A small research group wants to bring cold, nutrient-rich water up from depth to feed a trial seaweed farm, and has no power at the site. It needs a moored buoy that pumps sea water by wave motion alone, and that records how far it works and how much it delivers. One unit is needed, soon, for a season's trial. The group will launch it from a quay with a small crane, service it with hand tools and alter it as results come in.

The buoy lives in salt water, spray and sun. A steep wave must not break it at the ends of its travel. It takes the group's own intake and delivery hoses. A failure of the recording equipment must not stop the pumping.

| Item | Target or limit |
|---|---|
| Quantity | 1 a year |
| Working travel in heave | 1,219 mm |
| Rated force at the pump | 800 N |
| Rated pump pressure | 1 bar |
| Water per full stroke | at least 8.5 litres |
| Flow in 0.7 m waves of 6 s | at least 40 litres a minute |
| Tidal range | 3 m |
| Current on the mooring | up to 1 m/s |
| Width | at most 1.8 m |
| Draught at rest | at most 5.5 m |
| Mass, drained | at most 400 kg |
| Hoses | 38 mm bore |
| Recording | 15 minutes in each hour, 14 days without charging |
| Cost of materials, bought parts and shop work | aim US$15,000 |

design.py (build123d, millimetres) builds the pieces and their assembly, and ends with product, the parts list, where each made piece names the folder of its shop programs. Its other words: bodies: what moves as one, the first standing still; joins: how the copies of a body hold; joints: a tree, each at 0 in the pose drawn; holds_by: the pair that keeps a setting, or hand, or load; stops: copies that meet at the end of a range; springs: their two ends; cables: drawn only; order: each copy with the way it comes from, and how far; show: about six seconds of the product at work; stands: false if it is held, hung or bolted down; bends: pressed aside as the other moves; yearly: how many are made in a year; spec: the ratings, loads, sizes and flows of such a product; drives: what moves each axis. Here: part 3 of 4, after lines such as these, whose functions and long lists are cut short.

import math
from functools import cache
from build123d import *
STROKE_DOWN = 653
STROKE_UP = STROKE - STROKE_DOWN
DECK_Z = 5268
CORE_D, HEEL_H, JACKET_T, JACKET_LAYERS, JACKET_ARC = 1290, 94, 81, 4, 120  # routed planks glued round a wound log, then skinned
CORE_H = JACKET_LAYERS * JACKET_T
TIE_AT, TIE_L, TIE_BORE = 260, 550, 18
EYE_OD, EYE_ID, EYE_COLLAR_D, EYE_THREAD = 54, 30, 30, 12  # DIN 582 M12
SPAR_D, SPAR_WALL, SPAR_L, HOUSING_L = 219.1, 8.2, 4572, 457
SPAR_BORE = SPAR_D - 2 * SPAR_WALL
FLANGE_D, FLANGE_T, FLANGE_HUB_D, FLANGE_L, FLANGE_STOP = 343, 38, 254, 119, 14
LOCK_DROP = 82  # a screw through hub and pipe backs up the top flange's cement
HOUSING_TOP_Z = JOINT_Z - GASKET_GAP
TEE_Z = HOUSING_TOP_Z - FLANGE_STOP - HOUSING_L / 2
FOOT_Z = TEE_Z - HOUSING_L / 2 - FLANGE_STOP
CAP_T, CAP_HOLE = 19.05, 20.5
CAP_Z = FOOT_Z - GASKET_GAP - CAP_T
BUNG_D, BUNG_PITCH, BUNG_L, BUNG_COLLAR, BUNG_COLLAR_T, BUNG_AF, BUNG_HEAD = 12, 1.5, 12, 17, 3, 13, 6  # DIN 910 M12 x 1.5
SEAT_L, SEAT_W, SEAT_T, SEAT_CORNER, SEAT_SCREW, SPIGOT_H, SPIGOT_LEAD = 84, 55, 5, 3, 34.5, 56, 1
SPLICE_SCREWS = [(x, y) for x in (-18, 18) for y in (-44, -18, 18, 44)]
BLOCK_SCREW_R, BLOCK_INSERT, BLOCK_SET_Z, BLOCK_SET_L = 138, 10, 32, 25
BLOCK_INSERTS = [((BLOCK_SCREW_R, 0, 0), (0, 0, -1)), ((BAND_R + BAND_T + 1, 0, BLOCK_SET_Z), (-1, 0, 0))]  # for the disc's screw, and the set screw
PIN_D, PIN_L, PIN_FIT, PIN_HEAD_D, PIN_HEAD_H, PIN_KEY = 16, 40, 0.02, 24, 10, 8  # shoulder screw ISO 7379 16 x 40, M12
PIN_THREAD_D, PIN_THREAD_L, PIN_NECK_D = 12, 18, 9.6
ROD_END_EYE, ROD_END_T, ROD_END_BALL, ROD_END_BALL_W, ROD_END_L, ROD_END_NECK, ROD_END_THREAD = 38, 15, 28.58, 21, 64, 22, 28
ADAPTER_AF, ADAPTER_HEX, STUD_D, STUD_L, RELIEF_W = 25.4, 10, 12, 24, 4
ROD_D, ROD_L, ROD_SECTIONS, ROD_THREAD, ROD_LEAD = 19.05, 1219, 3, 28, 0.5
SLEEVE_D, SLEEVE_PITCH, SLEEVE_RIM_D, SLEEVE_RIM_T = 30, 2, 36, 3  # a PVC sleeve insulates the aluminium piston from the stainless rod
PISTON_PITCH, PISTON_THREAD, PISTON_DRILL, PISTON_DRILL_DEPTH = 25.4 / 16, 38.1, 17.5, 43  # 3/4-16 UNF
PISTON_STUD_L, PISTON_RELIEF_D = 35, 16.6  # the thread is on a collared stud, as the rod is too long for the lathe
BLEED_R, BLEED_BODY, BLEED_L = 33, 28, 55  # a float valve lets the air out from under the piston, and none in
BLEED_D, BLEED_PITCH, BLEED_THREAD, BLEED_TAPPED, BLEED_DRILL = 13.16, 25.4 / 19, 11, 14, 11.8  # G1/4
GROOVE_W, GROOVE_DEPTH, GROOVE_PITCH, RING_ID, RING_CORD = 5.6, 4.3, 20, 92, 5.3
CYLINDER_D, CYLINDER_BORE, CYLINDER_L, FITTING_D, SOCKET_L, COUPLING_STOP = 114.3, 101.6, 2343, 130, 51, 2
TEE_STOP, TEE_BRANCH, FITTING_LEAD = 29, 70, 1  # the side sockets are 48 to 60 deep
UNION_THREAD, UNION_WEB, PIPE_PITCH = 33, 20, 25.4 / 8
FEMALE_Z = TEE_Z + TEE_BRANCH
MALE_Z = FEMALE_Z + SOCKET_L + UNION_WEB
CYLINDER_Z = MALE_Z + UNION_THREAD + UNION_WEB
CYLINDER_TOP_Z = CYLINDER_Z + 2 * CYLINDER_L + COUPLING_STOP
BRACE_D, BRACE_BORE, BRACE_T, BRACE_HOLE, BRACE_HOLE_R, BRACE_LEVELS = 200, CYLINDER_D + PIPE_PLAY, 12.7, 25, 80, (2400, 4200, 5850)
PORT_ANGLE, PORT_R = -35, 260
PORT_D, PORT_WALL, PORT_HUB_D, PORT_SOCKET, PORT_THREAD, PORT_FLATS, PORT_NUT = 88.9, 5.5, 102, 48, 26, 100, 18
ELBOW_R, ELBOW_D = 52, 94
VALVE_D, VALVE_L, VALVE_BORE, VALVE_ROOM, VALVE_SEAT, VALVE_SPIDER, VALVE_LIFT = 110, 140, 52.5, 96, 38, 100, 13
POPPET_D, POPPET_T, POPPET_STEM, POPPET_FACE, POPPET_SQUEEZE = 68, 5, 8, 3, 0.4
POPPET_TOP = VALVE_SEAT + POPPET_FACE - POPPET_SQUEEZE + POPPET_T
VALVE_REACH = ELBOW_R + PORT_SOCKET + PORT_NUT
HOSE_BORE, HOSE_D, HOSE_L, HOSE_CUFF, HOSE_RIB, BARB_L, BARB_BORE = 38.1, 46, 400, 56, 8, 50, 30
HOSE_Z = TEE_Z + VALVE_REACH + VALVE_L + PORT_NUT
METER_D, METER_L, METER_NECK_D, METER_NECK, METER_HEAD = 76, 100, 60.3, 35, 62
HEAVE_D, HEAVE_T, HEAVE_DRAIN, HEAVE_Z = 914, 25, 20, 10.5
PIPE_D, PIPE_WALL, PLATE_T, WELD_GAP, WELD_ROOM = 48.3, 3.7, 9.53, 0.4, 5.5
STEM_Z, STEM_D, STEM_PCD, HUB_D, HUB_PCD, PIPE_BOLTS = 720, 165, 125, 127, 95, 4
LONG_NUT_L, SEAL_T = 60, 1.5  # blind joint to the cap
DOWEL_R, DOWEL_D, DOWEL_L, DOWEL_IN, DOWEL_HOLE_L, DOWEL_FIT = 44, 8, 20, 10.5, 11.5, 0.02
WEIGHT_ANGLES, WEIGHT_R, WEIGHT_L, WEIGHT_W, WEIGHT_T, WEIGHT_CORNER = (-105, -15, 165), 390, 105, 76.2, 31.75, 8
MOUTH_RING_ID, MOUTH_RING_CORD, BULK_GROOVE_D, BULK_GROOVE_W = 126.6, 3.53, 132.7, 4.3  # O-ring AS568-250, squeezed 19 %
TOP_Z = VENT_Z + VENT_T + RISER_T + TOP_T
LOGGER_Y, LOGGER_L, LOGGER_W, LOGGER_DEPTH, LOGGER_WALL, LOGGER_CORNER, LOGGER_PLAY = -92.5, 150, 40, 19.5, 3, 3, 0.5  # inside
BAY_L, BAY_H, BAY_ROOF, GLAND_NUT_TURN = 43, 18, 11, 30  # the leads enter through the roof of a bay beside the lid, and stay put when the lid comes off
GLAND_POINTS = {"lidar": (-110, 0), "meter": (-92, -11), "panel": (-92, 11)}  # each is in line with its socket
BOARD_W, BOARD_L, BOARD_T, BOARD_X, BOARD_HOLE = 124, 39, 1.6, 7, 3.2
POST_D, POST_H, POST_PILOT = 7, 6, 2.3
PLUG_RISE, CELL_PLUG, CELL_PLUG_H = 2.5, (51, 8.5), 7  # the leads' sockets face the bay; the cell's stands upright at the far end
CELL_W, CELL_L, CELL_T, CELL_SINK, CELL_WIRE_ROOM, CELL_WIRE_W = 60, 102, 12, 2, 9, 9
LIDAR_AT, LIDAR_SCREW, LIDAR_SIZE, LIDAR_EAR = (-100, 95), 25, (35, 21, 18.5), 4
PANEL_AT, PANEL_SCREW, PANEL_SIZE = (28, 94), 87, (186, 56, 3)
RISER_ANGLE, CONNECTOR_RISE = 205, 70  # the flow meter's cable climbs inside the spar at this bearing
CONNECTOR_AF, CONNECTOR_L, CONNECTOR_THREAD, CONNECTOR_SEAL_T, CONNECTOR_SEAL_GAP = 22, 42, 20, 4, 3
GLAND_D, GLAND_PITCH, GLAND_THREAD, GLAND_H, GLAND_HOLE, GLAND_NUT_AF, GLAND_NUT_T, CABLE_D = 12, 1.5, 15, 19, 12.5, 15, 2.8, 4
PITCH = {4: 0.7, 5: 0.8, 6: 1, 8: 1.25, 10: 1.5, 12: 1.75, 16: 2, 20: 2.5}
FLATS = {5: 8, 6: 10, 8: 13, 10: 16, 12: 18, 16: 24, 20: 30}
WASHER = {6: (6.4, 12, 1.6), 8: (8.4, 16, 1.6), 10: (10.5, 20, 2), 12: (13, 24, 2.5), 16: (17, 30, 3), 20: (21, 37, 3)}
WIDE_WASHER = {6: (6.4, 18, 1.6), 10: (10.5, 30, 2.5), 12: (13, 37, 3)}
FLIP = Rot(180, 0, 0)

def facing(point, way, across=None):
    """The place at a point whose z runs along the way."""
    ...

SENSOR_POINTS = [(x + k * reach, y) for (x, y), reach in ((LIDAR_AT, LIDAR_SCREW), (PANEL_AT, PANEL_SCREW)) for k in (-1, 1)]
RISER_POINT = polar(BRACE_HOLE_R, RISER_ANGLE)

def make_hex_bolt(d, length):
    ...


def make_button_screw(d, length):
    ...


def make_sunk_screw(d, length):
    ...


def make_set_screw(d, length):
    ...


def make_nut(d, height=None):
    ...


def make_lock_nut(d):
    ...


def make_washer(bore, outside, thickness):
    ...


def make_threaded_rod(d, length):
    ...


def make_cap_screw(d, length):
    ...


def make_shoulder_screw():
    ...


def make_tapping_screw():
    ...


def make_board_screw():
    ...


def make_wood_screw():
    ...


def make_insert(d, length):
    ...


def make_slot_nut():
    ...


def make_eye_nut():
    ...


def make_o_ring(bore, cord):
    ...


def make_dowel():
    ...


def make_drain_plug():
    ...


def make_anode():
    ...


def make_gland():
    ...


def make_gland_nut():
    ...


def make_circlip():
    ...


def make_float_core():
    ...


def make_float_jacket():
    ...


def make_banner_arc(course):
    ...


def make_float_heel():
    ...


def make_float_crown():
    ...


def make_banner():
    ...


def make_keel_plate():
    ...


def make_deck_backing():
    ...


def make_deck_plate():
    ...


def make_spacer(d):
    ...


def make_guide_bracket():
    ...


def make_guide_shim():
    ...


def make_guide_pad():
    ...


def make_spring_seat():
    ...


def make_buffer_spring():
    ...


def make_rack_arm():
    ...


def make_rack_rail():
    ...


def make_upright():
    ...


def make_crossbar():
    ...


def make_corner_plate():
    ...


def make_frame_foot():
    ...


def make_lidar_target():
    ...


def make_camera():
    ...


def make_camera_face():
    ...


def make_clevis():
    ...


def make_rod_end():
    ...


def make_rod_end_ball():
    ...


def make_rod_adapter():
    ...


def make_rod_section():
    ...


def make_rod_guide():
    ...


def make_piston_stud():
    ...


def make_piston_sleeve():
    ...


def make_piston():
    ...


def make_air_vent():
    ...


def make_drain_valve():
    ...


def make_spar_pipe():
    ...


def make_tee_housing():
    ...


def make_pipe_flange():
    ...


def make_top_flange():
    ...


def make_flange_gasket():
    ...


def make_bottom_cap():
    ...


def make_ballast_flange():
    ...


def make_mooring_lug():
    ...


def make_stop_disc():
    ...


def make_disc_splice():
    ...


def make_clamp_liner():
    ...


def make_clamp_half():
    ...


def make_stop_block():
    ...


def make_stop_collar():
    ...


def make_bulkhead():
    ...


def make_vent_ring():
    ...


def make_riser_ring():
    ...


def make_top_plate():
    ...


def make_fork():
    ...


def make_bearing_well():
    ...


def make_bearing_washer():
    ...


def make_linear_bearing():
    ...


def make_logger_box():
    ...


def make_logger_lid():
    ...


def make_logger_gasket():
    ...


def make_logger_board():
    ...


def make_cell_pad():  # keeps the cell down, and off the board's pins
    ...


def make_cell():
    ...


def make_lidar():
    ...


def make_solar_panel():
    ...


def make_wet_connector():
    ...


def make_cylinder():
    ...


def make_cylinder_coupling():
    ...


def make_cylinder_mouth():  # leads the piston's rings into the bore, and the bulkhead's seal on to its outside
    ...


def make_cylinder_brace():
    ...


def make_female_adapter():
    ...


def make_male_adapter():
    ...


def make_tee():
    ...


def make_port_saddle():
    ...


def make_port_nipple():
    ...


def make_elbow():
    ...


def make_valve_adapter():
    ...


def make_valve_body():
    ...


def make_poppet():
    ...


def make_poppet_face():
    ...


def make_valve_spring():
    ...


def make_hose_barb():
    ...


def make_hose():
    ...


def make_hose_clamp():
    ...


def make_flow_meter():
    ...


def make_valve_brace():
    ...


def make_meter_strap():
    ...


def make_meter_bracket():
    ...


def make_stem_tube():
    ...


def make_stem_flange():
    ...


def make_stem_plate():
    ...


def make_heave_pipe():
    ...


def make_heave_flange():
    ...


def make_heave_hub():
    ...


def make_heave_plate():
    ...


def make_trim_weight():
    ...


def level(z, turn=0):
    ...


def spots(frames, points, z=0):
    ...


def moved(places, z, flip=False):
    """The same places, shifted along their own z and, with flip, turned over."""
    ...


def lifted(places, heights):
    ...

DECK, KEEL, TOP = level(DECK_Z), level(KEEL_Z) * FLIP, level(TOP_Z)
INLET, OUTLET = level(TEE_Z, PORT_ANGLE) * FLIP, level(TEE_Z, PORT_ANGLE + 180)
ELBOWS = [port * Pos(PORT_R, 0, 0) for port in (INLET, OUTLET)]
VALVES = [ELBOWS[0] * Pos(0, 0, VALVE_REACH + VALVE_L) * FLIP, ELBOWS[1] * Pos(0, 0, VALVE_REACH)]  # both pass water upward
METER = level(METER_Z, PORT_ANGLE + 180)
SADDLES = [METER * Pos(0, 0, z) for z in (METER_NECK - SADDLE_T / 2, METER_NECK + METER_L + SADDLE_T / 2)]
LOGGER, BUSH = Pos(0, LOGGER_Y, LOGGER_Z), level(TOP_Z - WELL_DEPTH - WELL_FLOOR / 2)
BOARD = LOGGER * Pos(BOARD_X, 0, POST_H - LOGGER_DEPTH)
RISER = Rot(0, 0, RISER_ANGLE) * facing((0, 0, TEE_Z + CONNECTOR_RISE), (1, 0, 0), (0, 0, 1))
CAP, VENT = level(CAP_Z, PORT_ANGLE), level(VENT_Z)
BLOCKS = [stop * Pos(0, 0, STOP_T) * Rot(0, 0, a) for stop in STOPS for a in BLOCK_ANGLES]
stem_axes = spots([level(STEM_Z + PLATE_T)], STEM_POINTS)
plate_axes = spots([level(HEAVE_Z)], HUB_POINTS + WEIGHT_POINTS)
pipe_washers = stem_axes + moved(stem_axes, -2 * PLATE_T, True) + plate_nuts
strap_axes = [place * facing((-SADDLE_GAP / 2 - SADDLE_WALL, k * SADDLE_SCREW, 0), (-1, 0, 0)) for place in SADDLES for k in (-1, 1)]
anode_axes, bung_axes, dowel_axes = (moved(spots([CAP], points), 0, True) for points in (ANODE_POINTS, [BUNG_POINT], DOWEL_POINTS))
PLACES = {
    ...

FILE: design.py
    "Solar panel": spots([TOP], [PANEL_AT]),
    "Sensor screw": lifted(spots([TOP], SENSOR_POINTS), [LIDAR_EAR] * 2 + [PANEL_SIZE[2]] * 2),
    "Wet connector": moved([RISER], SPAR_D / 2 + CONNECTOR_SEAL_GAP),
    "Connector seal": moved([RISER], (SPAR_D + CONNECTOR_SEAL_GAP - CONNECTOR_SEAL_T) / 2),
    "Connector nut": moved([RISER], math.sqrt(SPAR_BORE**2 - FLATS[12]**2) / 2, True),
    "Tee": [level(TEE_Z, PORT_ANGLE)],
    "Female adapter": [level(FEMALE_Z)],
    "Male adapter": [level(MALE_Z)],
    "Cylinder": [level(CYLINDER_Z), level(CYLINDER_Z + CYLINDER_L + COUPLING_STOP)],
    "Cylinder coupling": [level(CYLINDER_Z + CYLINDER_L + COUPLING_STOP / 2)],
    "Cylinder mouth": [level(CYLINDER_TOP_Z)],
    "Cylinder brace": [level(z, RISER_ANGLE) for z in BRACE_LEVELS],
    "Port nipple": [port * facing((TEE_STOP, 0, 0), (1, 0, 0)) for port in (INLET, OUTLET)],
    "Port saddle": [port * facing((0, 0, 0), (1, 0, 0), (0, 0, 1)) for port in (INLET, OUTLET)],
    "Elbow": ELBOWS,
    "Valve adapter": moved(ELBOWS, ELBOW_R),
    "Valve body": VALVES,
    "Poppet": VALVES,
    "Poppet face": moved(VALVES, VALVE_SEAT - POPPET_SQUEEZE),
    "Valve spring": moved(VALVES, POPPET_TOP),
    "Valve brace": [level(FOOT_Z + FLANGE_T, PORT_ANGLE), level(HOUSING_TOP_Z - FLANGE_T, PORT_ANGLE + 180) * FLIP],
    "Hose barb": moved(ELBOWS, VALVE_REACH + VALVE_L),
    "Hose": moved(ELBOWS[1:], HOSE_Z - TEE_Z),
    "Hose clamp": [ELBOWS[1] * Pos(0, 0, HOSE_Z - TEE_Z + z) for z in (BARB_L / 3, HOSE_L - BARB_L / 3)],

    "Flow meter": [METER * Pos(PORT_R, 0, 0)],
    "Meter bracket": SADDLES,
    "Meter strap": [place * Rot(0, 0, 180) for place in SADDLES],
    "Strap screw": strap_axes,
    "Bonded seal": [level(CAP_Z + CAP_T)],
    "Centre bolt": [level(CAP_Z + CAP_T + SEAL_T)],
    "Coupling nut": [CAP * FLIP],
    "Dowel": moved(dowel_axes, -DOWEL_IN),
    "Stem flange": [CAP * FLIP],
    "Stem tube": [level(STEM_Z + PLATE_T)],
    "Stem plate": [level(STEM_Z)],
    "Stem washer": [level(STEM_Z) * FLIP],
    "Stem bolt": [level(STEM_Z - WASHER[20][2]) * FLIP],
    "Heave pipe": [level(HEAVE_Z + HEAVE_T + WELD_ROOM)],
    "Heave flange": [level(STEM_Z - PLATE_T)],
    "Heave hub": [level(HEAVE_Z + HEAVE_T)],
    "Heave plate": [level(HEAVE_Z)],
    "Trim weight": [level(HEAVE_Z + HEAVE_T + WEIGHT_T / 2, a) * Pos(WEIGHT_R, 0, 0) for a in WEIGHT_ANGLES],
    "Plate washer": moved(plate_axes, 0, True),
    "Pipe washer": pipe_washers,
    "Pipe bolt": moved(stem_axes, WASHER[12][2]),
    "Hub bolt": moved(plate_axes[:PIPE_BOLTS], -WIDE_WASHER[12][2], True),
    "Weight bolt": moved(plate_axes[PIPE_BOLTS:], -WIDE_WASHER[12][2], True),
    "Pipe nut": moved(pipe_washers[PIPE_BOLTS:], WASHER[12][2]),
}


def placed(name, piece):
    return [place * piece for place in PLACES[name]]


if __name__ == "__main__":
    assembly = Compound(children=[
        *placed("Float core", make_float_core()),  # Float core
        *placed("Lower banner arc", make_banner_arc(0)),  # Lower banner arc
        *placed("Float jacket", make_float_jacket()),  # Float jacket
        *placed("Upper banner arc", make_banner_arc(JACKET_LAYERS - 1)),  # Upper banner arc
        *placed("Float heel", make_float_heel()),  # Float heel
        *placed("Float crown", make_float_crown()),  # Float crown
        *placed("Banner", make_banner()),  # Banner
        *placed("Banner screw", make_tapping_screw()),  # Banner screw
        *placed("Deck plate", make_deck_plate()),  # Deck plate
        *placed("Deck backing", make_deck_backing()),  # Deck backing
        *placed("Guide spacer", make_spacer(6)),  # Guide spacer
        *placed("Foot spacer", make_spacer(8)),  # Foot spacer
        *placed("Keel plate", make_keel_plate()),  # Keel plate
        *placed("Tie rod", make_threaded_rod(12, TIE_L)),  # Tie rod
        *placed("Tie washer", make_washer(*WIDE_WASHER[12])),  # Tie washer
        *placed("Deck nut", make_lock_nut(12)),  # Deck nut
        *placed("Tie nut", make_nut(12)),  # Tie nut
        *placed("Eye nut", make_eye_nut()),  # Eye nut
        *placed("Guide bracket", make_guide_bracket()),  # Guide bracket
        *placed("Guide shim", make_guide_shim()),  # Guide shim
        *placed("Guide pad", make_guide_pad()),  # Guide pad
        *placed("Pad screw", make_button_screw(5, 18)),  # Pad screw
        *placed("Guide washer", make_washer(*WASHER[6])),  # Guide washer
        *placed("Guide bolt", make_hex_bolt(6, 30)),  # Guide bolt
        *placed("Spring seat", make_spring_seat()),  # Spring seat
        *placed("Seat washer", make_washer(*WIDE_WASHER[6])),  # Seat washer
        *placed("Seat bolt", make_button_screw(6, 35)),  # Seat bolt
        *placed("Lower seat bolt", make_button_screw(6, 20)),  # Lower seat bolt
        *placed("Keel bolt", make_hex_bolt(6, 16)),  # Keel bolt
        *placed("Buffer spring", make_buffer_spring()),  # Buffer spring
        *placed("Rack arm", make_rack_arm()),  # Rack arm
        *placed("Rack rail", make_rack_rail()),  # Rack rail
        *placed("Rack screw", make_button_screw(6, 25)),  # Rack screw
        *placed("Rack nut", make_lock_nut(6)),  # Rack nut
        *placed("Frame foot", make_frame_foot()),  # Frame foot
        *placed("Isolating washer", make_washer(*WASHER[8])),  # Isolating washer
        *placed("Foot washer", make_washer(*WASHER[8])),  # Foot washer
        *placed("Foot bolt", make_hex_bolt(8, 35)),  # Foot bolt
        *placed("Upright", make_upright()),  # Upright
        *placed("Crossbar", make_crossbar()),  # Crossbar
        *placed("Corner plate", make_corner_plate()),  # Corner plate
        *placed("Slot nut", make_slot_nut()),  # Slot nut
        *placed("Foot screw", make_button_screw(8, 18)),  # Foot screw
        *placed("Frame screw", make_button_screw(8, 16)),  # Frame screw
        *placed("Lidar target", make_lidar_target()),  # Lidar target
        *placed("Camera", make_camera()),  # Camera
        *placed("Camera face", make_camera_face()),  # Camera face
        *placed("Clevis", make_clevis()),  # Clevis
        *placed("Clevis washer", make_washer(*WASHER[10])),  # Clevis washer
        *placed("Clevis bolt", make_hex_bolt(10, 55)),  # Clevis bolt
        *placed("Clevis pin", make_shoulder_screw()),  # Clevis pin
        *placed("Pin washer", make_washer(*WASHER[PIN_THREAD_D])),  # Pin washer
        *placed("Pin nut", make_nut(PIN_THREAD_D)),  # Pin nut
        *placed("Rod end", make_rod_end()),  # Rod end
        *placed("Rod end ball", make_rod_end_ball()),  # Rod end ball
        *placed("Rod adapter", make_rod_adapter()),  # Rod adapter
        *placed("Rod section", make_rod_section()),  # Rod section
        *placed("Rod stud", make_threaded_rod(STUD_D, 50)),  # Rod stud
        *placed("Rod guide", make_rod_guide()),  # Rod guide
        *placed("Cross bolt", make_hex_bolt(8, 50)),  # Cross bolt
        *placed("Cross nut", make_lock_nut(8)),  # Cross nut
        *placed("Piston stud", make_piston_stud()),  # Piston stud
        *placed("Piston sleeve", make_piston_sleeve()),  # Piston sleeve
        *placed("Piston", make_piston()),  # Piston
        *placed("Piston ring", make_o_ring(RING_ID, RING_CORD)),  # Piston ring
        *placed("Air vent", make_air_vent()),  # Air vent
        *placed("Drain valve", make_drain_valve()),  # Drain valve
        *placed("Spar pipe", make_spar_pipe()),  # Spar pipe
        *placed("Top flange", make_top_flange()),  # Top flange
        *placed("Lock washer", make_washer(*WIDE_WASHER[10])),  # Lock washer
        *placed("Lock screw", make_button_screw(10, 30)),  # Lock screw
        *placed("Pipe flange", make_pipe_flange()),  # Pipe flange
        *placed("Flange gasket", make_flange_gasket()),  # Flange gasket
        *placed("Tee housing", make_tee_housing()),  # Tee housing
        *placed("Bottom cap", make_bottom_cap()),  # Bottom cap
        *placed("Plug seal", make_washer(12.7, 18, SEAL_T)),  # Plug seal
        *placed("Drain plug", make_drain_plug()),  # Drain plug
        *placed("Anode", make_anode()),  # Anode
        *placed("Anode washer", make_washer(*WASHER[6])),  # Anode washer
        *placed("Anode bolt", make_hex_bolt(6, 25)),  # Anode bolt
        *placed("Ballast flange", make_ballast_flange()),  # Ballast flange
        *placed("Mooring lug", make_mooring_lug()),  # Mooring lug
        *placed("Flange washer", make_washer(*WASHER[20])),  # Flange washer
        *placed("Joint bolt", make_hex_bolt(20, 120)),  # Joint bolt
        *placed("Cap bolt", make_hex_bolt(20, 130)),  # Cap bolt
        *placed("Flange nut", make_lock_nut(20)),  # Flange nut
        *placed("Stop disc", make_stop_disc()),  # Stop disc
        *placed("Lower stop disc", make_stop_disc()),  # Lower stop disc
        *placed("Disc splice", make_disc_splice()),  # Disc splice
        *placed("Splice screw", make_wood_screw()),  # Splice screw
        *placed("Clamp liner", make_clamp_liner()),  # Clamp liner
        *placed("Clamp half", make_clamp_half()),  # Clamp half
        *placed("Clamp bolt", make_hex_bolt(12, 50)),  # Clamp bolt
        *placed("Clamp nut", make_lock_nut(12)),  # Clamp nut
        *placed("Stop block", make_stop_block()),  # Stop block
        *placed("Block insert", make_insert(6, BLOCK_INSERT)),  # Block insert
        *placed("Block screw", make_set_screw(6, BLOCK_SET_L)),  # Block screw
        *placed("Disc screw", make_sunk_screw(6, 30)),  # Disc screw
        *placed("Stop collar", make_stop_collar()),  # Stop collar
        *placed("Bulkhead", make_bulkhead()),  # Bulkhead
        *placed("Mouth seal", make_o_ring(MOUTH_RING_ID, MOUTH_RING_CORD)),  # Mouth seal
        *placed("Vent ring", make_vent_ring()),  # Vent ring
        *placed("Riser ring", make_riser_ring()),  # Riser ring
        *placed("Top plate", make_top_plate()),  # Top plate
        *placed("Head washer", make_washer(*WASHER[16])),  # Head washer
        *placed("Head bolt", make_hex_bolt(16, 160)),  # Head bolt
        *placed("Head nut", make_lock_nut(16)),  # Head nut
        *placed("Fork", make_fork()),  # Fork
        *placed("Fork screw", make_cap_screw(6, 50)),  # Fork screw
        *placed("Fork nut", make_lock_nut(6)),  # Fork nut
        *placed("Bearing well", make_bearing_well()),  # Bearing well
        *placed("Well screw", make_button_screw(5, 16)),  # Well screw
        *placed("Linear bearing", make_linear_bearing()),  # Linear bearing
        *placed("Bearing washer", make_bearing_washer()),  # Bearing washer
        *placed("Circlip", make_circlip()),  # Circlip
        *placed("Logger box", make_logger_box()),  # Logger box
        *placed("Logger lid", make_logger_lid()),  # Logger lid
        *placed("Logger gasket", make_logger_gasket()),  # Logger gasket
        *placed("Logger screw", make_button_screw(4, 25)),  # Logger screw
        *placed("Logger board", make_logger_board()),  # Logger board
        *placed("Board screw", make_board_screw()),  # Board screw
        *placed("Cell", make_cell()),  # Cell
        *placed("Cell pad", make_cell_pad()),  # Cell pad
        *placed("Cable gland", make_gland()),  # Cable gland
        *placed("Gland nut", make_gland_nut()),  # Gland nut
        *placed("Lidar", make_lidar()),  # Lidar
        *placed("Solar panel", make_solar_panel()),  # Solar panel
        *placed("Sensor screw", make_button_screw(4, 12)),  # Sensor screw
        *placed("Wet connector", make_wet_connector()),  # Wet connector
        *placed("Connector seal", make_washer(GLAND_D, CONNECTOR_AF - 1, CONNECTOR_SEAL_T)),  # Connector seal
        *placed("Connector nut", make_nut(12, 6)),  # Connector nut
        *placed("Tee", make_tee()),  # Tee
        *placed("Female adapter", make_female_adapter()),  # Female adapter
        *placed("Male adapter", make_male_adapter()),  # Male adapter
        *placed("Cylinder", make_cylinder()),  # Cylinder
        *placed("Cylinder coupling", make_cylinder_coupling()),  # Cylinder coupling
        *placed("Cylinder mouth", make_cylinder_mouth()),  # Cylinder mouth
        *placed("Cylinder brace", make_cylinder_brace()),  # Cylinder brace
        *placed("Port nipple", make_port_nipple()),  # Port nipple
        *placed("Port saddle", make_port_saddle()),  # Port saddle
        *placed("Elbow", make_elbow()),  # Elbow
        *placed("Valve adapter", make_valve_adapter()),  # Valve adapter
        *placed("Valve body", make_valve_body()),  # Valve body
        *placed("Poppet", make_poppet()),  # Poppet
        *placed("Poppet face", make_poppet_face()),  # Poppet face
        *placed("Valve spring", make_valve_spring()),  # Valve spring
        *placed("Valve brace", make_valve_brace()),  # Valve brace
        *placed("Hose barb", make_hose_barb()),  # Hose barb
        *placed("Hose", make_hose()),  # Hose
        *placed("Hose clamp", make_hose_clamp()),  # Hose clamp
        *placed("Flow meter", make_flow_meter()),  # Flow meter
        *placed("Meter bracket", make_meter_bracket()),  # Meter bracket
        *placed("Meter strap", make_meter_strap()),  # Meter strap
        *placed("Strap screw", make_tapping_screw()),  # Strap screw
        *placed("Bonded seal", make_washer(20.7, 28, SEAL_T)),  # Bonded seal
        *placed("Centre bolt", make_hex_bolt(20, 45)),  # Centre bolt
        *placed("Coupling nut", make_nut(20, LONG_NUT_L)),  # Coupling nut
        *placed("Dowel", make_dowel()),  # Dowel
        *placed("Stem flange", make_stem_flange()),  # Stem flange
        *placed("Stem tube", make_stem_tube()),  # Stem tube
        *placed("Stem plate", make_stem_plate()),  # Stem plate
        *placed("Stem washer", make_washer(*WASHER[20])),  # Stem washer
        *placed("Stem bolt", make_hex_bolt(20, 220)),  # Stem bolt
        *placed("Heave pipe", make_heave_pipe()),  # Heave pipe
        *placed("Heave flange", make_heave_flange()),  # Heave flange
        *placed("Heave hub", make_heave_hub()),  # Heave hub
        *placed("Heave plate", make_heave_plate()),  # Heave plate
        *placed("Trim weight", make_trim_weight()),  # Trim weight
        *placed("Plate washer", make_washer(*WIDE_WASHER[12])),  # Plate washer
        *placed("Pipe washer", make_washer(*WASHER[12])),  # Pipe washer
        *placed("Pipe bolt", make_hex_bolt(12, 40)),  # Pipe bolt
        *placed("Hub bolt", make_hex_bolt(12, 60)),  # Hub bolt
        *placed("Weight bolt", make_hex_bolt(12, 80)),  # Weight bolt
        *placed("Pipe nut", make_lock_nut(12)),  # Pipe nut
    ])


# ================================================================ the product
def copies(name, first=1, last=None):
    return [f"{name}-{k}" for k in range(first, (last or len(PLACES[name])) + 1)]


def seen(place, vector):
    """A vector of this place, in the product's frame."""
    return [round(v, 5) + 0.0 for v in (place * Pos(*vector)).position - place.position]


def spot(place, *point):
    return [round(v, 2) for v in (place * Pos(*point)).position]


def put(name, travel, first=1, last=None, way=(0, 0, 1)):
    """Steps that fit these copies, each from the given side of its own place; those that come the same way share a step."""
    steps = {}
    for k, copy in enumerate(copies(name, first, last), first):
        steps.setdefault(tuple(seen(PLACES[name][k - 1], way)), []).append(copy)
    return [{"put": names, "from": list(side), "travel": travel} for side, names in steps.items()]


def one(name, k, travel, way=(0, 0, 1)):
    return put(name, travel, k, k, way)


def singly(name, travel, way=(0, 0, 1)):
    """A step for each of these copies, which touch one another."""
    return [step for k in range(1, len(PLACES[name]) + 1) for step in one(name, k, travel, way)]


def tucked(name, travel, first=1, last=None):
    """Steps for copies under an overhang: each comes in toward the spar's axis, and then along its own."""
    steps = []
    for k, copy in enumerate(copies(name, first, last), first):
        place = PLACES[name][k - 1]
        outward = Vector(place.position.X, place.position.Y).normalized() * HEAVE_D / 2
        steps.append({"put": [copy], "path": [seen(place, (0, 0, travel)), [round(v, 1) for v in outward]]})
    return steps


def start(*names):
    return [{"put": list(names)}]


def group(name, steps, way, travel):
    return [{"group": name, "steps": steps}, {"put": ["@" + name], "from": list(way), "travel": travel}]


ABOVE, BELOW, OUTWARD = (0, 0, 1), (0, 0, -1), (1, 0, 0)
PLANKS = ("Float heel", "Lower banner arc", "Float jacket", "Upper banner arc", "Float crown")


def guide_steps(k):
    return [*start(f"Guide bracket-{k}"), *one("Guide shim", k, 20), *one("Guide pad", k, 20, (-1, 0, 0)), *put("Pad screw", 25, 2 * k - 1, 2 * k)]


def plate_steps(side, guide_bolts, seat_bolts):
    """The guides and buffers on a plate of the float; side 0 is the deck, 1 the keel."""
    first, last, way = 4 * side + 1, 4 * side + 4, (ABOVE, BELOW)[side]
    washers = (2 * first - 1, 2 * last)
    return [*(step for k in range(first, last + 1) for step in group(f"guide {k}", guide_steps(k), way, 30)),
            *put("Guide washer", 15, *washers), *guide_bolts, *put("Spring seat", 20, first, last), *put("Buffer spring", SPIGOT_H + 10, first, last),
            *(step for k in range(washers[0], washers[1] + 1) for step in one("Seat washer", k, 12, ((-1)**k, 0, 0))), *seat_bolts]


def block_steps(k):
    return [*start(f"Stop block-{k}"), *put("Block insert", 15, 2 * k - 1, 2 * k)]


def stop_steps(k, disc):
    pair, four, screws = (2 * k - 1, 2 * k), (4 * k - 3, 4 * k), 2 * len(SPLICE_SCREWS)
    return [*start(f"Clamp liner-{k}", *copies("Clamp half", *pair)), *put("Clamp bolt", 55, *pair), *put("Clamp nut", 25, *pair),
            *(step for n in range(four[0], four[1] + 1) for step in group(f"block {n}", block_steps(n), seen(BLOCKS[n - 1], OUTWARD), 30)),
            *put("Block screw", 35, *four), *singly(disc, 20, BELOW), *put("Disc screw", 35, *four), *put("Disc splice", 10, *pair),
            *put("Splice screw", 25, screws * (k - 1) + 1, screws * k)]


def valve_steps(k, way):
    return [{"put": [f"{name}-{k}" for name in ("Valve body", "Poppet", "Poppet face", "Valve spring")], "from": list(way), "travel": 130},
            *one("Hose barb", k, 35)]


deck_steps = [
    *start("Deck backing-1"), *put("Deck plate", 20), *put("Guide spacer", 20), *put("Foot spacer", 20),
    *plate_steps(0, put("Guide bolt", 35), put("Seat bolt", 40)), *put("Frame foot", 20),
    *put("Isolating washer", 15), *put("Foot washer", 15), *put("Foot bolt", 40)]
keel_steps = [*start("Keel plate-1"), *plate_steps(1, put("Keel bolt", 20), put("Lower seat bolt", 25))]
rack_steps = [*start("Rack rail-1"), *put("Rack arm", 20, way=BELOW), *put("Rack screw", 30), *put("Rack nut", 15)]
float_steps = [
    *start("Float core-1"), *singly("Float heel", 20, BELOW), *(step for name in PLANKS[1:] for step in singly(name, CORE_H)),
    *put("Banner", 250, way=OUTWARD), *put("Banner screw", 40),
    *group("deck", deck_steps, ABOVE, 30), *group("keel", keel_steps, BELOW, 30), *put("Tie rod", TIE_L),
    *group("rack", rack_steps, ABOVE, 80), *put("Tie washer", 70), *put("Deck nut", 70), *put("Tie nut", 30), *put("Eye nut", 20)]
stem_steps = [*start("Stem tube-1"), *put("Stem flange", 20, way=BELOW), *put("Stem plate", 20, way=BELOW)]
cap_steps = [
    *start("Bottom cap-1"), *put("Dowel", 15), *put("Plug seal", 10),
    *put("Drain plug", 15), *put("Anode", 10), *put("Anode washer", 10), *put("Anode bolt", 30),
    # The stem sits on its dowels and holds the coupling nut in its hexagon while the centre bolt is drawn down on its seal.
    *put("Coupling nut", 30), *group("stem", stem_steps, BELOW, 80), *put("Bonded seal", 10), *put("Centre bolt", 50),
    *put("Stem washer", 10), *put("Stem bolt", 225)]
housing_steps = [
    *start("Tee housing-1"), *put("Connector seal", 10), *put("Wet connector", 25), *put("Connector nut", 15), *put("Tee", 400, way=BELOW),
    *put("Port nipple", 100), *put("Port saddle", 130), *put("Female adapter", 200), *put("Pipe flange", 120, 2),
    *put("Elbow", 60, way=OUTWARD), *put("Valve adapter", 60), *one("Flange gasket", 2, 20, BELOW), *group("cap", cap_steps, BELOW, 40),
    *put("Ballast flange", 290), *one("Valve brace", 1, 100, OUTWARD), *put("Flange washer", 10, 9, 16), *put("Cap bolt", 135),
    *tucked("Flange washer", 40, 25), *tucked("Flange nut", 40, 9), *valve_steps(1, BELOW),
    # The cylinder is screwed home on the bench; then its braces are cemented on, in line with the connector, and the cable is threaded through them.
    *group("cylinder", [*start("Cylinder-1"), *put("Male adapter", 60, way=BELOW)], ABOVE, 120), *one("Cylinder brace", 1, CYLINDER_L),
    *put("Cylinder coupling", 60), *one("Cylinder", 2, 60), *one("Cylinder brace", 2, CYLINDER_L), *one("Cylinder brace", 3, 300), *put("Cylinder mouth", 60)]
meter_steps = [*start("Flow meter-1"), *one("Meter bracket", 1, 90, BELOW), *one("Meter bracket", 2, 90)]
rod_steps = [
    *start("Piston-1"), {"put": copies("Piston ring"), "in_place": "opened"}, *put("Piston sleeve", 40), *put("Piston stud", 40),
    *one("Rod section", 3, 30), *put("Air vent", 15), *put("Drain valve", 15),
    *one("Rod stud", 2, 30), *one("Rod section", 2, 30), *put("Rod guide", ROD_L + 70), *put("Cross bolt", 55), *put("Cross nut", 20), *one("Rod stud", 1, 30),
    *one("Rod section", 1, 30)]
bulkhead_steps = [*start("Bulkhead-1"), {"put": copies("Mouth seal"), "in_place": "opened"}, *one("Cable gland", 5, 20), *one("Gland nut", 4, 10)]
bearing_steps = [*start("Linear bearing-1"), *one("Circlip", 1, 10), *one("Bearing washer", 1, 40, BELOW)]
well_steps = [*start("Bearing well-1"), *group("bearing", bearing_steps, ABOVE, 150), *one("Bearing washer", 2, 20), *one("Circlip", 2, 10)]
logger_steps = [
    *start("Logger box-1"), *({"put": [nut], "path": [[0, 0, -15], [60, 0, 0], [0, 0, 30]]} for nut in copies("Gland nut", 1, 3)),
    *put("Cable gland", 20, 1, 3), *put("Cell", 90, way=OUTWARD), *put("Cell pad", 30), *put("Logger board", 30), *put("Board screw", 25)]
head_steps = [
    *start("Top plate-1"), *group("well", well_steps, ABOVE, 150), *put("Well screw", 20), *group("logger", logger_steps, ABOVE, 90),
    *one("Cable gland", 4, 20), *put("Lidar", 20), *put("Solar panel", 20),
    *put("Sensor screw", 25), *put("Logger gasket", 10), *put("Logger lid", 30), *put("Logger screw", 30), *put("Fork", 20), *put("Fork screw", 55),
    *put("Fork nut", 15)]
crossbar_steps = [
    *start("Crossbar-1"), *put("Clevis", 20, way=BELOW), *put("Clevis washer", 10), *put("Clevis bolt", 60),
    *(step for k in (29, 30) for step in one("Slot nut", k, 200, (-1, 0, 0))), *one("Slot nut", 31, 200, OUTWARD), *one("Slot nut", 32, 200, (-1, 0, 0)),
    *put("Slot nut", 80, 21, 24, (-1, 0, 0)), *put("Slot nut", 40, 25, 28, (-1, 0, 0)), *put("Lidar target", 20), *put("Frame screw", 20, 21)]


def upright_steps(k):
    foot, post = range(4 * k - 3, 4 * k + 1), [n + 2 * k for row in (7, 11, 15) for n in (row, row + 1)]
    return [*start(f"Upright-{k}"), *(step for n in (*reversed(foot), *post) for step in one("Slot nut", n, 120, (-1, 0, 0)))]


heave_steps = [
    *start("Heave pipe-1"), *put("Heave flange", 20), *put("Heave hub", 20, way=BELOW), *put("Heave plate", 20, way=BELOW), *put("Trim weight", 20),
    *put("Plate washer", 10), *put("Hub bolt", 65), *put("Weight bolt", 85), *tucked("Pipe washer", 30, 9), *tucked("Pipe nut", 30, 5)]
order = [
    *start("Spar pipe-1"), *put("Stop collar", 2150, way=BELOW), *group("lower stop", stop_steps(2, "Lower stop disc"), ABOVE, 2100),
    *group("float", float_steps, ABOVE, 1550), *group("upper stop", stop_steps(1, "Stop disc"), ABOVE, 200), *put("Top flange", 120),
    *one("Pipe flange", 1, 120), *one("Flange gasket", 1, 20, BELOW), *group("housing", housing_steps, BELOW, 4700),
    *one("Valve brace", 2, 100, OUTWARD), *put("Mooring lug", 100, way=OUTWARD),
    *tucked("Flange washer", 10, 1, 8), *tucked("Joint bolt", 125), *tucked("Flange washer", 40, 17, 24),
    *tucked("Flange nut", 40, 1, 8), *valve_steps(2, ABOVE), *put("Hose", 60), *one("Hose clamp", 1, HOSE_L), *one("Hose clamp", 2, 30),
    {"group": "meter", "steps": meter_steps}, {"put": ["@meter"], "path": [[0, 0, 60], seen(METER, (150, 0, 0))]},
    *put("Meter strap", 130, way=OUTWARD), *put("Strap screw", 45),
    *put("Lock washer", 10), *put("Lock screw", 35), *one("Flange gasket", 3, 60), *group("bulkhead", bulkhead_steps, ABOVE, 70),
    *put("Vent ring", 50), *put("Riser ring", 30), *group("rod", rod_steps, ABOVE, 3200), *group("head", head_steps, ABOVE, 750),
    *put("Head washer", 10, 1, 8), *put("Head bolt", 165), *tucked("Head washer", 30, 9), *tucked("Head nut", 30),
    *put("Rod adapter", 30), {"put": ["Rod end-1", "Rod end ball-1"], "from": list(ABOVE), "travel": 30},
    *group("left upright", upright_steps(1), ABOVE, 950), *group("right upright", upright_steps(2), ABOVE, 950), *tucked("Foot screw", 20, 1, 8),
    *group("crossbar", crossbar_steps, ABOVE, 110), *put("Corner plate", 15), *put("Frame screw", 20, 1, 20),
    *put("Clevis pin", 65), *put("Pin washer", 20), *put("Pin nut", 20),
    *({"put": [f"Camera-{k}", f"Camera face-{k}"], "from": seen(PLACES["Camera"][k - 1], ABOVE), "travel": 20} for k in (1, 2)), *put("Foot screw", 130, 9),
    *group("heave plate", heave_steps, BELOW, 30), *put("Pipe washer", 10, 1, 8), *put("Pipe bolt", 45), *put("Pipe nut", 20, 1, 4)]


def made(name, material, finish, **more):
    return {name: {"folder": name.lower().replace(" ", "_"), "material": material, "finish": finish, **more}}


def standard(size, finish, *names):
    return {name: {"bought": size, "finish": finish, "material": "stainless steel 316"} for name in names}


def unit(name, sold_as, material, finish, grams, *threads, **more):
    return {name: {"bought": sold_as, "material": material, "finish": finish, "grams": grams, **({"threads": list(threads)} if threads else {}), **more}}


def thread(male, d, pitch, z0, z1, x=0):
    return {"male": male, "d": d, "pitch": pitch, "from": [x, 0, z0], "to": [x, 0, z1]}


ALUMINIUM, STAINLESS, STEEL = "aluminium 6061-T6", "stainless steel 316", "mild steel S235"
BRIGHT, BLACK, WHITE, GREY, DARK, YELLOW = "stainless steel", "blackened steel", "white plastic", "#3a3d42 plastic", "#33302c paint", "#f2c318 plastic"
VALVE, CAMERA = "3-inch brass in-line spring check valve, cracks at 3.45 kPa", "motion camera with its own 3.7 V cell, IP66"
PIPE_CLAMP = "two-bolt pipe clamp for 8-inch pipe, rubber-lined, A4"
GLAND = "stainless cable gland M12 x 1.5, thread 15 long, with O-ring, cable 3 to 6.5 mm, IP68"
ROD_END, FLANGE = "stainless spherical rod-end bearing, female M16, bore 16, PTFE-lined", "8-inch class 150 PVC socket flange"

pieces = {
    **made("Float core", "foam", YELLOW), **made("Float jacket", "foam", YELLOW), **made("Float heel", "foam", YELLOW), **made("Float crown", "foam", YELLOW),
    **made("Lower banner arc", "foam", YELLOW), **made("Upper banner arc", "foam", YELLOW),
    **made("Banner", "ASA", WHITE), **made("Deck plate", "HDPE", WHITE), **made("Deck backing", ALUMINIUM, "aluminium"),
    **made("Keel plate", STAINLESS, BRIGHT), **made("Guide bracket", STAINLESS, BRIGHT),
    **made("Guide shim", STAINLESS, BRIGHT), **made("Guide pad", "acetal (POM)", WHITE), **made("Spring seat", "PA12", "#3b2a22 plastic"),
    **made("Buffer spring", STAINLESS, "#2a211c paint"),  # spring-hard wire
    **made("Guide spacer", ALUMINIUM, "aluminium"), **made("Foot spacer", ALUMINIUM, "aluminium"), **made("Bearing washer", "acetal (POM)", "black plastic"),
    **made("Tee", "PVC", "grey plastic"), **made("Mooring lug", STAINLESS, BRIGHT), **made("Disc splice", STAINLESS, BRIGHT),
    **made("Rack arm", ALUMINIUM, "aluminium"), **made("Rack rail", ALUMINIUM, "aluminium"), **made("Frame foot", ALUMINIUM, "aluminium"),
    **made("Upright", ALUMINIUM, "aluminium"), **made("Crossbar", ALUMINIUM, "aluminium"), **made("Corner plate", ALUMINIUM, "aluminium"),
    **made("Lidar target", ALUMINIUM, "aluminium"), **made("Clevis", ALUMINIUM, "black anodised"), **made("Rod section", STAINLESS, BRIGHT),
    **made("Rod adapter", STAINLESS, BRIGHT, threads=[thread(True, PIN_D, PITCH[PIN_D], ADAPTER_HEX + RELIEF_W, ADAPTER_HEX + STUD_L),
                                                      thread(True, STUD_D, PITCH[STUD_D], -RELIEF_W, -STUD_L)]),
    **made("Piston stud", STAINLESS, BRIGHT, threads=[thread(True, STUD_D, PITCH[STUD_D], ADAPTER_HEX + RELIEF_W, ADAPTER_HEX + STUD_L),
                                                      thread(True, ROD_D, PISTON_PITCH, -RELIEF_W, -PISTON_STUD_L)]),
    **made("Piston", ALUMINIUM, "grey anodised", threads=[thread(False, SLEEVE_D, SLEEVE_PITCH, 0, -PISTON_THREAD),
                                                          *(thread(False, BLEED_D, BLEED_PITCH, 0, -BLEED_TAPPED, k * BLEED_R) for k in (-1, 1))]),
    **made("Piston sleeve", "PVC", "grey plastic", threads=[thread(True, SLEEVE_D, SLEEVE_PITCH, -RELIEF_W, SLEEVE_RIM_T - PISTON_THREAD),
                                                            thread(False, ROD_D, PISTON_PITCH, SLEEVE_RIM_T, SLEEVE_RIM_T - PISTON_THREAD)]),
    **made("Rod guide", "PA12", WHITE), **made("Stop collar", "PVC", GREY), **made("Port saddle", "PVC", "#ece6d8 plastic"), **made("Stem flange", STEEL, DARK),
    **made("Spar pipe", "PVC", "#ece6d8 plastic"), **made("Tee housing", "PVC", "#ece6d8 plastic"), **made("Flange gasket", "rubber EPDM", "black rubber"),
    **made("Bottom cap", ALUMINIUM, "aluminium"), **made("Stop disc", "plywood", "#2f74c0 paint"),
    **made("Lower stop disc", "plywood", "#4e2c26 paint", folder="stop_disc"),  # antifouling
    **made("Stop block", "PA12", "#161c3c plastic"), **made("Bulkhead", "PVC", GREY), **made("Vent ring", "PVC", "#8c7450 plastic"),
    **made("Riser ring", "PVC", "#3e3a36 plastic"), **made("Top plate", "HDPE", WHITE), **made("Fork", "HDPE", WHITE),
    **made("Bearing well", ALUMINIUM, "aluminium"), **made("Logger box", "PA12", "grey plastic"), **made("Logger lid", "PA12", WHITE),
    **made("Logger gasket", "foam", "black rubber"), **made("Cell pad", "foam", "black rubber"),  # closed-cell EPDM
    **made("Logger board", "FR4", "green"), **made("Cylinder", "PVC", WHITE), **made("Cylinder mouth", "PVC", "grey plastic"),
    **made("Cylinder brace", "PVC", "grey plastic"), **made("Port nipple", "PVC", WHITE), **made("Valve brace", STAINLESS, BRIGHT),
    **made("Meter bracket", "PA12", "grey plastic"), **made("Meter strap", "PA12", "grey plastic"),
    **made("Stem tube", STEEL, DARK), **made("Stem plate", STEEL, DARK), **made("Heave pipe", STEEL, DARK), **made("Heave flange", STEEL, DARK),
    **made("Heave hub", STEEL, DARK), **made("Heave plate", "plywood", "#1560c8 paint"), **made("Trim weight", STEEL, "black paint"),
    **standard("ISO7040 M6", BRIGHT, "Rack nut", "Fork nut"),
    **standard("ISO7040 M8", BRIGHT, "Cross nut"), **standard("ISO7040 M12", BRIGHT, "Deck nut", "Clamp nut", "Pipe nut"),
    **standard("ISO7040 M16", BRIGHT, "Head nut"), **standard("ISO7040 M20", BRIGHT, "Flange nut"), **standard("ISO4032 M12", BRIGHT, "Tie nut", "Pin nut"),
    **standard("ISO4035 M12x1.5", BRIGHT, "Connector nut"),
    **standard("ISO7380 M5x18", BRIGHT, "Pad screw"), **standard("ISO10642 M6x30", BRIGHT, "Disc screw"), **standard("ISO4026 M6x25", BRIGHT, "Block screw"),
    **standard("ISO4017 M6x16", BRIGHT, "Keel bolt"), **standard("ISO4017 M6x25", BRIGHT, "Anode bolt"),
    **standard("ISO4017 M6x30", BRIGHT, "Guide bolt"), **standard("ISO4017 M8x35", BRIGHT, "Foot bolt"),
    **standard("ISO4017 M8x50", BRIGHT, "Cross bolt"), **standard("ISO2338 8x20", BRIGHT, "Dowel"), **standard("ISO7089 M8", BRIGHT, "Foot washer"),
    **standard("ISO4017 M10x55", BRIGHT, "Clevis bolt"), **standard("ISO4017 M12x40", BRIGHT, "Pipe bolt"), **standard("ISO4017 M12x50", BRIGHT, "Clamp bolt"),
    **standard("ISO4017 M12x60", BRIGHT, "Hub bolt"), **standard("ISO4017 M12x80", BRIGHT, "Weight bolt"),
    **standard("ISO4017 M16x160", BRIGHT, "Head bolt"), **standard("ISO4017 M20x45", BRIGHT, "Centre bolt"),
    **standard("ISO4017 M20x120", BRIGHT, "Joint bolt"), **standard("ISO4017 M20x130", BRIGHT, "Cap bolt"), **standard("ISO4017 M20x220", BRIGHT, "Stem bolt"),
    **standard("ISO7089 M6", BRIGHT, "Guide washer", "Anode washer"), **standard("ISO7089 M10", BRIGHT, "Clevis washer"),
    **standard("ISO7089 M12", BRIGHT, "Pipe washer", "Pin washer"), **standard("ISO7089 M16", BRIGHT, "Head washer"),
    **standard("ISO7089 M20", BRIGHT, "Flange washer", "Stem washer"),
    **standard("ISO7380 M4x12", BRIGHT, "Sensor screw"), **standard("ISO7380 M4x25", BRIGHT, "Logger screw"), **standard("ISO7380 M5x16", BRIGHT, "Well screw"),
    **standard("ISO7380 M6x25", BRIGHT, "Rack screw"), **standard("ISO4762 M6x50", BLACK, "Fork screw"), **standard("ISO7380 M8x16", BLACK, "Frame screw"),
    **standard("ISO7380 M8x18", BLACK, "Foot screw"), **standard("ISO7380 M10x30", BRIGHT, "Lock screw"), **standard("INSERT M6x10", BRIGHT, "Block insert"),
    **standard("ROD M12x50", BRIGHT, "Rod stud"), **standard("ROD M12x550", BRIGHT, "Tie rod"),
    **standard("TAPPING 4.8x32", BRIGHT, "Banner screw", "Strap screw"),
    **standard("TAPPING 2.9x6.5", BRIGHT, "Board screw"), **standard("WOOD 5x20", BRIGHT, "Splice screw"),
    **standard("ISO7380 M6x35", BRIGHT, "Seat bolt"), **standard("ISO7380 M6x20", BRIGHT, "Lower seat bolt"),
    "Piston ring": {"bought": f"ORING {RING_ID}x{RING_CORD}", "material": "rubber NBR", "finish": "black rubber"},
    "Mouth seal": {"bought": f"ORING {MOUTH_RING_ID}x{MOUTH_RING_CORD}", "material": "rubber NBR", "finish": "black rubber"},
    **unit("Air vent", "automatic float air vent with vacuum check, G1/4 with O-ring, 6 bar, polypropylene", "PP", "black plastic", 25,
           thread(True, BLEED_D, BLEED_PITCH, 0, -BLEED_THREAD)),
    **unit("Drain valve", "screw-in check valve with strainer, G1/4 with O-ring, 1.5 bore, cracks at 7 kPa, polypropylene", "PP", "black plastic", 8,
           thread(True, BLEED_D, BLEED_PITCH, 0, -BLEED_THREAD)),
    **unit("Clevis pin", "shoulder screw 16 x 40, M12, ISO 7379, A4", STAINLESS, BRIGHT, 108,
           thread(True, PIN_THREAD_D, PITCH[PIN_THREAD_D], -PIN_L - RELIEF_W, -PIN_L - PIN_THREAD_L)),
    **unit("Isolating washer", "glass-epoxy isolating washer M8, 8.4 x 16 x 1.6", "FR4", "#e2e4cc plastic", 0.4),  # it does not creep
    **unit("Seat washer", "large washer ISO7093 M6, 18 x 1.6, A4", STAINLESS, BRIGHT, 2.8),
    **unit("Drain plug", "screw plug DIN910 M12x1.5, A4, hexagon head 13", STAINLESS, BRIGHT, 22, thread(True, BUNG_D, BUNG_PITCH, 0, -BUNG_L)),
    **unit("Plug seal", "bonded seal M12, 12.7 x 18 x 1.5, nitrile, 400 bar", STAINLESS, BRIGHT, 1.1),
    **unit("Anode", "zinc button anode, 1 7/8 inch, for an M6 bolt", "zinc", "zinc", 150),
    **unit("Tie washer", "large washer ISO7093 M12, 37 x 3, A4", STAINLESS, BRIGHT, 22),
    **unit("Plate washer", "large washer ISO7093 M12, 37 x 3, A4", STAINLESS, BRIGHT, 22),
    **unit("Lock washer", "large washer ISO7093 M10, 30 x 2.5, A4", STAINLESS, BRIGHT, 12),
    **unit("Bonded seal", "bonded seal M20, 20.7 x 28 x 1.5, nitrile, 400 bar", STAINLESS, BRIGHT, 2.4),
    **unit("Eye nut", "eye nut DIN582 M12, A4", STAINLESS, BRIGHT, 160, thread(False, 12, PITCH[12], 0, EYE_THREAD)),
    **unit("Coupling nut", "coupling nut DIN6334 M20, A4", STAINLESS, BRIGHT, 220, thread(False, 20, PITCH[20], 0, LONG_NUT_L)),
    **unit("Slot nut", "T-slot nut for profile, slot 8, M8, drop-in with ball, stainless", STAINLESS, BRIGHT, 12.6, thread(False, 8, PITCH[8], 1.2, -6.4)),
    **unit("Rod end", ROD_END, STAINLESS, BRIGHT, 157, thread(False, PIN_D, PITCH[PIN_D], -ROD_END_L, ROD_END_THREAD - ROD_END_L)),
    **unit("Rod end ball", ROD_END, "stainless steel 420", "chrome", 53),
    **unit("Linear bearing", "plain polymer linear bearing 3/4 x 1 1/4 x 1 5/8 inch, with two ring grooves", "acetal (POM)", "yellow plastic", 28),
    **unit("Circlip", "shaft circlip DIN 471 32 x 1.5, groove 30.3 x 1.6, stainless", "stainless spring steel 301", BRIGHT, 3.5, flexible=True),
    **unit("Camera", CAMERA, "ASA", WHITE, 310), **unit("Camera face", CAMERA, "PC", "black plastic", 15),
    **unit("Lidar", "time-of-flight lidar 3.3 V 0.07 W, 0.04 to 2 m, serial, IP65", "PC", "black plastic", 20),
    **unit("Solar panel", "solar panel 5 V 1.6 W, epoxy, with two holes", "FR4", "#1a2238 plastic", 50),

    **unit("Cell", "lithium pouch cell 1260100, 3.7 V, 10 Ah, with protection board and thermistor", "cell in aluminium foil", "aluminium", 180),
    **unit("Cable gland", GLAND, STAINLESS, BRIGHT, 19, thread(True, GLAND_D, GLAND_PITCH, 0, -GLAND_THREAD)),
    **unit("Gland nut", "hex lock nut M12x1.5, 15 across flats, 2.8 high", STAINLESS, BRIGHT, 2, thread(False, GLAND_D, GLAND_PITCH, 0, GLAND_NUT_T)),
    **unit("Wet connector", "underwater bulkhead connector M12 x 1.5, 3 poles, with its plug", STAINLESS, "black rubber", 55,
           thread(True, GLAND_D, GLAND_PITCH, 0, -CONNECTOR_THREAD)),
    **unit("Connector seal", "EPDM sealing washer 12 x 21 x 4", "rubber EPDM", "black rubber", 1),
    **unit("Top flange", FLANGE, "PVC", GREY, 4300,  # its lock screw's hole is drilled and tapped with the pipe after cementing
           {**thread(False, 10, PITCH[10], 0, 0), "from": [0, -FLANGE_HUB_D / 2, -LOCK_DROP], "to": [0, -SPAR_D / 2, -LOCK_DROP]}),
    **unit("Pipe flange", FLANGE, "PVC", GREY, 4300),
    **unit("Ballast flange", "8-inch steel ring flange, AWWA C207 class E, marine paint", STEEL, "black paint", 11800),
    **unit("Elbow", "PVC elbow 3 inch, 90 degrees, sockets", "PVC", WHITE, 500),
    **unit("Cylinder coupling", "PVC coupling 4 inch, sockets", "PVC", WHITE, 430),
    **unit("Female adapter", "PVC adapter 4 inch, spigot to female NPT", "PVC", WHITE, 480,
           thread(False, CYLINDER_D, PIPE_PITCH, SOCKET_L + UNION_WEB - 3, SOCKET_L + UNION_WEB + UNION_THREAD)),
    **unit("Male adapter", "PVC adapter 4 inch, socket to male NPT", "PVC", WHITE, 460, thread(True, CYLINDER_D, PIPE_PITCH, 0, UNION_THREAD)),
    **unit("Valve adapter", "PVC adapter 3 inch, spigot to male NPT", "PVC", WHITE, 270,
           thread(True, PORT_D, PIPE_PITCH, PORT_SOCKET + PORT_NUT, PORT_SOCKET + PORT_NUT + PORT_THREAD)),
    **unit("Hose barb", "PVC reducing hose tail, 3-inch male NPT to 1.5-inch hose", "PVC", "grey plastic", 330,
           thread(True, PORT_D, PIPE_PITCH, 0, -PORT_THREAD)),
    **unit("Valve body", VALVE, "brass", "#5a4a28 brass", 3100, thread(False, PORT_D, PIPE_PITCH, 0, PORT_THREAD + 2),
           thread(False, PORT_D, PIPE_PITCH, VALVE_L - PORT_THREAD - 2, VALVE_L)),
    **unit("Poppet", VALVE, "brass", "brass", 170), **unit("Poppet face", VALVE, "rubber NBR", "black rubber", 8),
    **unit("Valve spring", VALVE, STAINLESS, BRIGHT, 15),
    **unit("Hose", "ribbed suction hose, 38 mm bore, 400 long", "rubber EPDM", "#5c6470 rubber", 190),
    **unit("Clamp half", PIPE_CLAMP, STAINLESS, BRIGHT, 930), **unit("Clamp liner", PIPE_CLAMP, "rubber EPDM", "black rubber", 400),
    **unit("Hose clamp", "worm-drive hose clamp 32 to 50 mm, A4", STAINLESS, BRIGHT, 24),
    **unit("Flow meter", "2-inch flow meter 5 V, pulse output, sealed, with 1.5-inch hose tails", "PVC", "grey plastic", 900),
}

FLOAT_PIECES = list(PLACES)[:list(PLACES).index("Spar pipe")]
LANDINGS = [f"{name}-{k}" for name in ("Stop disc", "Lower stop disc") for k in (1, 2, 2, 1)]  # the half disc that each buffer meets
POPPETS = {"inlet poppet": 1, "outlet poppet": 2}


def pairs(first, second, how):
    return [[a, b, how] for a, b in zip(first, second)]


def lead(*points):
    """A 4 mm cable on the spar, through points and the ways that it runs there."""
    return {"d": CABLE_D, "finish": "black rubber", "through": [["spar", [round(v, 2) for v in point], list(way)] for point, way in points]}


def into_logger(name):
    """Down through this lead's gland, and along the bay to its plug at the board's end."""
    x, y = GLAND_POINTS[name]
    return [(spot(LOGGER, x, y, BAY_H + GLAND_H + 3), BELOW), (spot(LOGGER, x, y, BAY_H - GLAND_THREAD), BELOW),
            (spot(BOARD, x - BOARD_X + 13, y, BOARD_T + PLUG_RISE), OUTWARD), (spot(BOARD, -BOARD_W / 2, y, BOARD_T + PLUG_RISE), OUTWARD)]


def over_bay(name):
    """Forward along the top plate, under the crossbar's way, and up in an arch to this lead's gland."""
    (x, y, z), arch = spot(LOGGER, *GLAND_POINTS[name], BAY_H + GLAND_H + 3), 18
    return [((x, 20, LOW), (0, -1, 0)), ((x, y + 3 * arch, LOW), (0, -1, 0)), ((x, y + 2 * arch, LOW + arch), ABOVE), ((x, y + 2 * arch, z), ABOVE),
            ((x, y + arch, z + arch), (0, -1, 0)), *into_logger(name)]


def cell_wire(colour, side):
    """Up out of the pocket, under the board, round its end and down into the plug."""
    y, across, bend, end = 2 * side, CELL_PLUG[1] + 2 * side, 5, BOARD_W / 2 + 3
    points = [(spot(LOGGER, CELL_L / 2, y, -LOGGER_DEPTH - 8), OUTWARD), (spot(LOGGER, CELL_L / 2 + bend, y, -LOGGER_DEPTH - 3), ABOVE),
              (spot(LOGGER, CELL_L / 2 + 2 * bend, y + 2, 3 - LOGGER_DEPTH), (0.85, 0.5, 0)), (spot(BOARD, end - bend, across - 2, 3 - POST_H), (0.85, 0.5, 0)),
              (spot(BOARD, end, across, 3), ABOVE), (spot(BOARD, end, across, CELL_PLUG_H), ABOVE),
              (spot(BOARD, CELL_PLUG[0] + bend, across, BOARD_T + CELL_PLUG_H + bend), (-1, 0, 0)),
              (spot(BOARD, CELL_PLUG[0], across, BOARD_T + CELL_PLUG_H), BELOW)]
    return {**lead(*points), "d": 1.4, "finish": f"{colour} plastic"}


LOW, RISER_X, RISER_Y = TOP_Z + CABLE_D / 2 + 1, *RISER_POINT
CONNECTOR, PICK_UP = PLACES["Wet connector"][0], PLACES["Flow meter"][0] * Pos(0, METER_HEAD, METER_NECK + METER_L / 2)

product = {
    "name": "Wave-powered upwelling pump buoy",
    "yearly": 1,  # a research prototype
    "pieces": pieces,
    "bodies": {"spar": ["Spar pipe-1"], "float": [copy for name in FLOAT_PIECES for copy in copies(name)],
               **{body: [f"Poppet-{k}", f"Poppet face-{k}"] for body, k in POPPETS.items()}},
    "joins": [
        # Metal threads without a lock or jam nut (rod, clevis, frame, deck, keel, stop blocks, stem) take threadlocker; no join is listed for it
        # Both threads of the piston's sleeve are bedded in epoxy, which locks them and keeps the water off the bare aluminium.
        *([plank, "Float core-1", "glue"] for name in PLANKS for plank in copies(name)),  # and to one another
        *pairs(copies("Dowel"), ["Bottom cap-1"] * 2, "press"),
        *pairs(copies("Camera face"), copies("Camera"), "glue"),  # sealed by the camera's maker
        *pairs(copies("Block insert"), [block for block in copies("Stop block") for _ in BLOCK_INSERTS], "press"),  # knurled, and set hot
        # solvent cement
        *pairs(["Top flange-1", *copies("Pipe flange")], ["Spar pipe-1"] * 2 + ["Tee housing-1"] * 2, "glue"),
        *(join for other in (["Tee-1"] * 2, copies("Port saddle"), copies("Elbow")) for join in pairs(copies("Port nipple"), other, "glue")),
        *pairs(copies("Port saddle"), ["Tee housing-1"] * 2, "glue"), ["Stop collar-1", "Spar pipe-1", "glue"],
        *pairs(copies("Valve adapter"), copies("Elbow"), "glue"), ["Female adapter-1", "Tee-1", "glue"], ["Male adapter-1", "Cylinder-1", "glue"],
        *pairs(copies("Cylinder"), ["Cylinder coupling-1"] * 2, "glue"), *pairs(copies("Cylinder brace"), ["Cylinder-1", "Cylinder-2", "Cylinder-2"], "glue"),
        ["Cylinder mouth-1", "Cylinder-2", "glue"],
        # bands drawn shut by their bolts
        *pairs(copies("Clamp liner") + copies("Meter strap"), ["Spar pipe-1"] * 4, "clamp"),
        *pairs(copies("Hose clamp"), ["Hose-1"] * 2, "clamp"),
        *pairs(["Hose-1"] * 2, ["Hose barb-2", "Flow meter-1"], "press"),
        # fillet welds
        ["Stem tube-1", "Stem flange-1", "weld"], ["Stem tube-1", "Stem plate-1", "weld"], ["Heave pipe-1", "Heave flange-1", "weld"],
        ["Heave pipe-1", "Heave hub-1", "weld"]],
    "joints": [
        {"name": "heave", "type": "slide", "on": "spar", "moves": "float", "at": [0, 0, DECK_Z], "axis": [0, 0, 1], "range": [-STROKE_DOWN, STROKE_UP],
         "holds_by": "load"},
        *({"name": body, "type": "slide", "on": "spar", "moves": body, "at": spot(VALVES[k - 1], 0, 0, VALVE_SPIDER), "axis": [0, 0, 1],
           "range": [0, VALVE_LIFT], "holds_by": "load"}
          for body, k in POPPETS.items())],
    "stops": [  # the buffer springs meet the discs first, and close up until the seats' spigots do
        {"joint": "heave", "at": STROKE_UP, "between": ["Spring seat-1", "Stop disc-1"]},
        {"joint": "heave", "at": -STROKE_DOWN, "between": ["Spring seat-5", "Lower stop disc-1"]},
        *({"joint": body, "at": at, "between": [f"{part}-{k}", f"Valve body-{k}"]}
          for body, k in POPPETS.items() for at, part in ((0, "Poppet face"), (VALVE_LIFT, "Poppet")))],
    "springs": [{"copy": f"Valve spring-{k}", "from": [body, spot(VALVES[k - 1], 0, 0, POPPET_TOP)], "to": ["spar", spot(VALVES[k - 1], 0, 0, VALVE_SPIDER)]}
                for body, k in POPPETS.items()],
    "bends": [*([spring, disc] for spring, disc in zip(copies("Buffer spring"), LANDINGS)),
              *([f"Buffer spring-{k}", f"Disc screw-{n}"] for k, n in ((1, 4), (3, 2), (6, 7), (8, 5)))],  # these heads lie flush where a spring lands
    "drives": [],
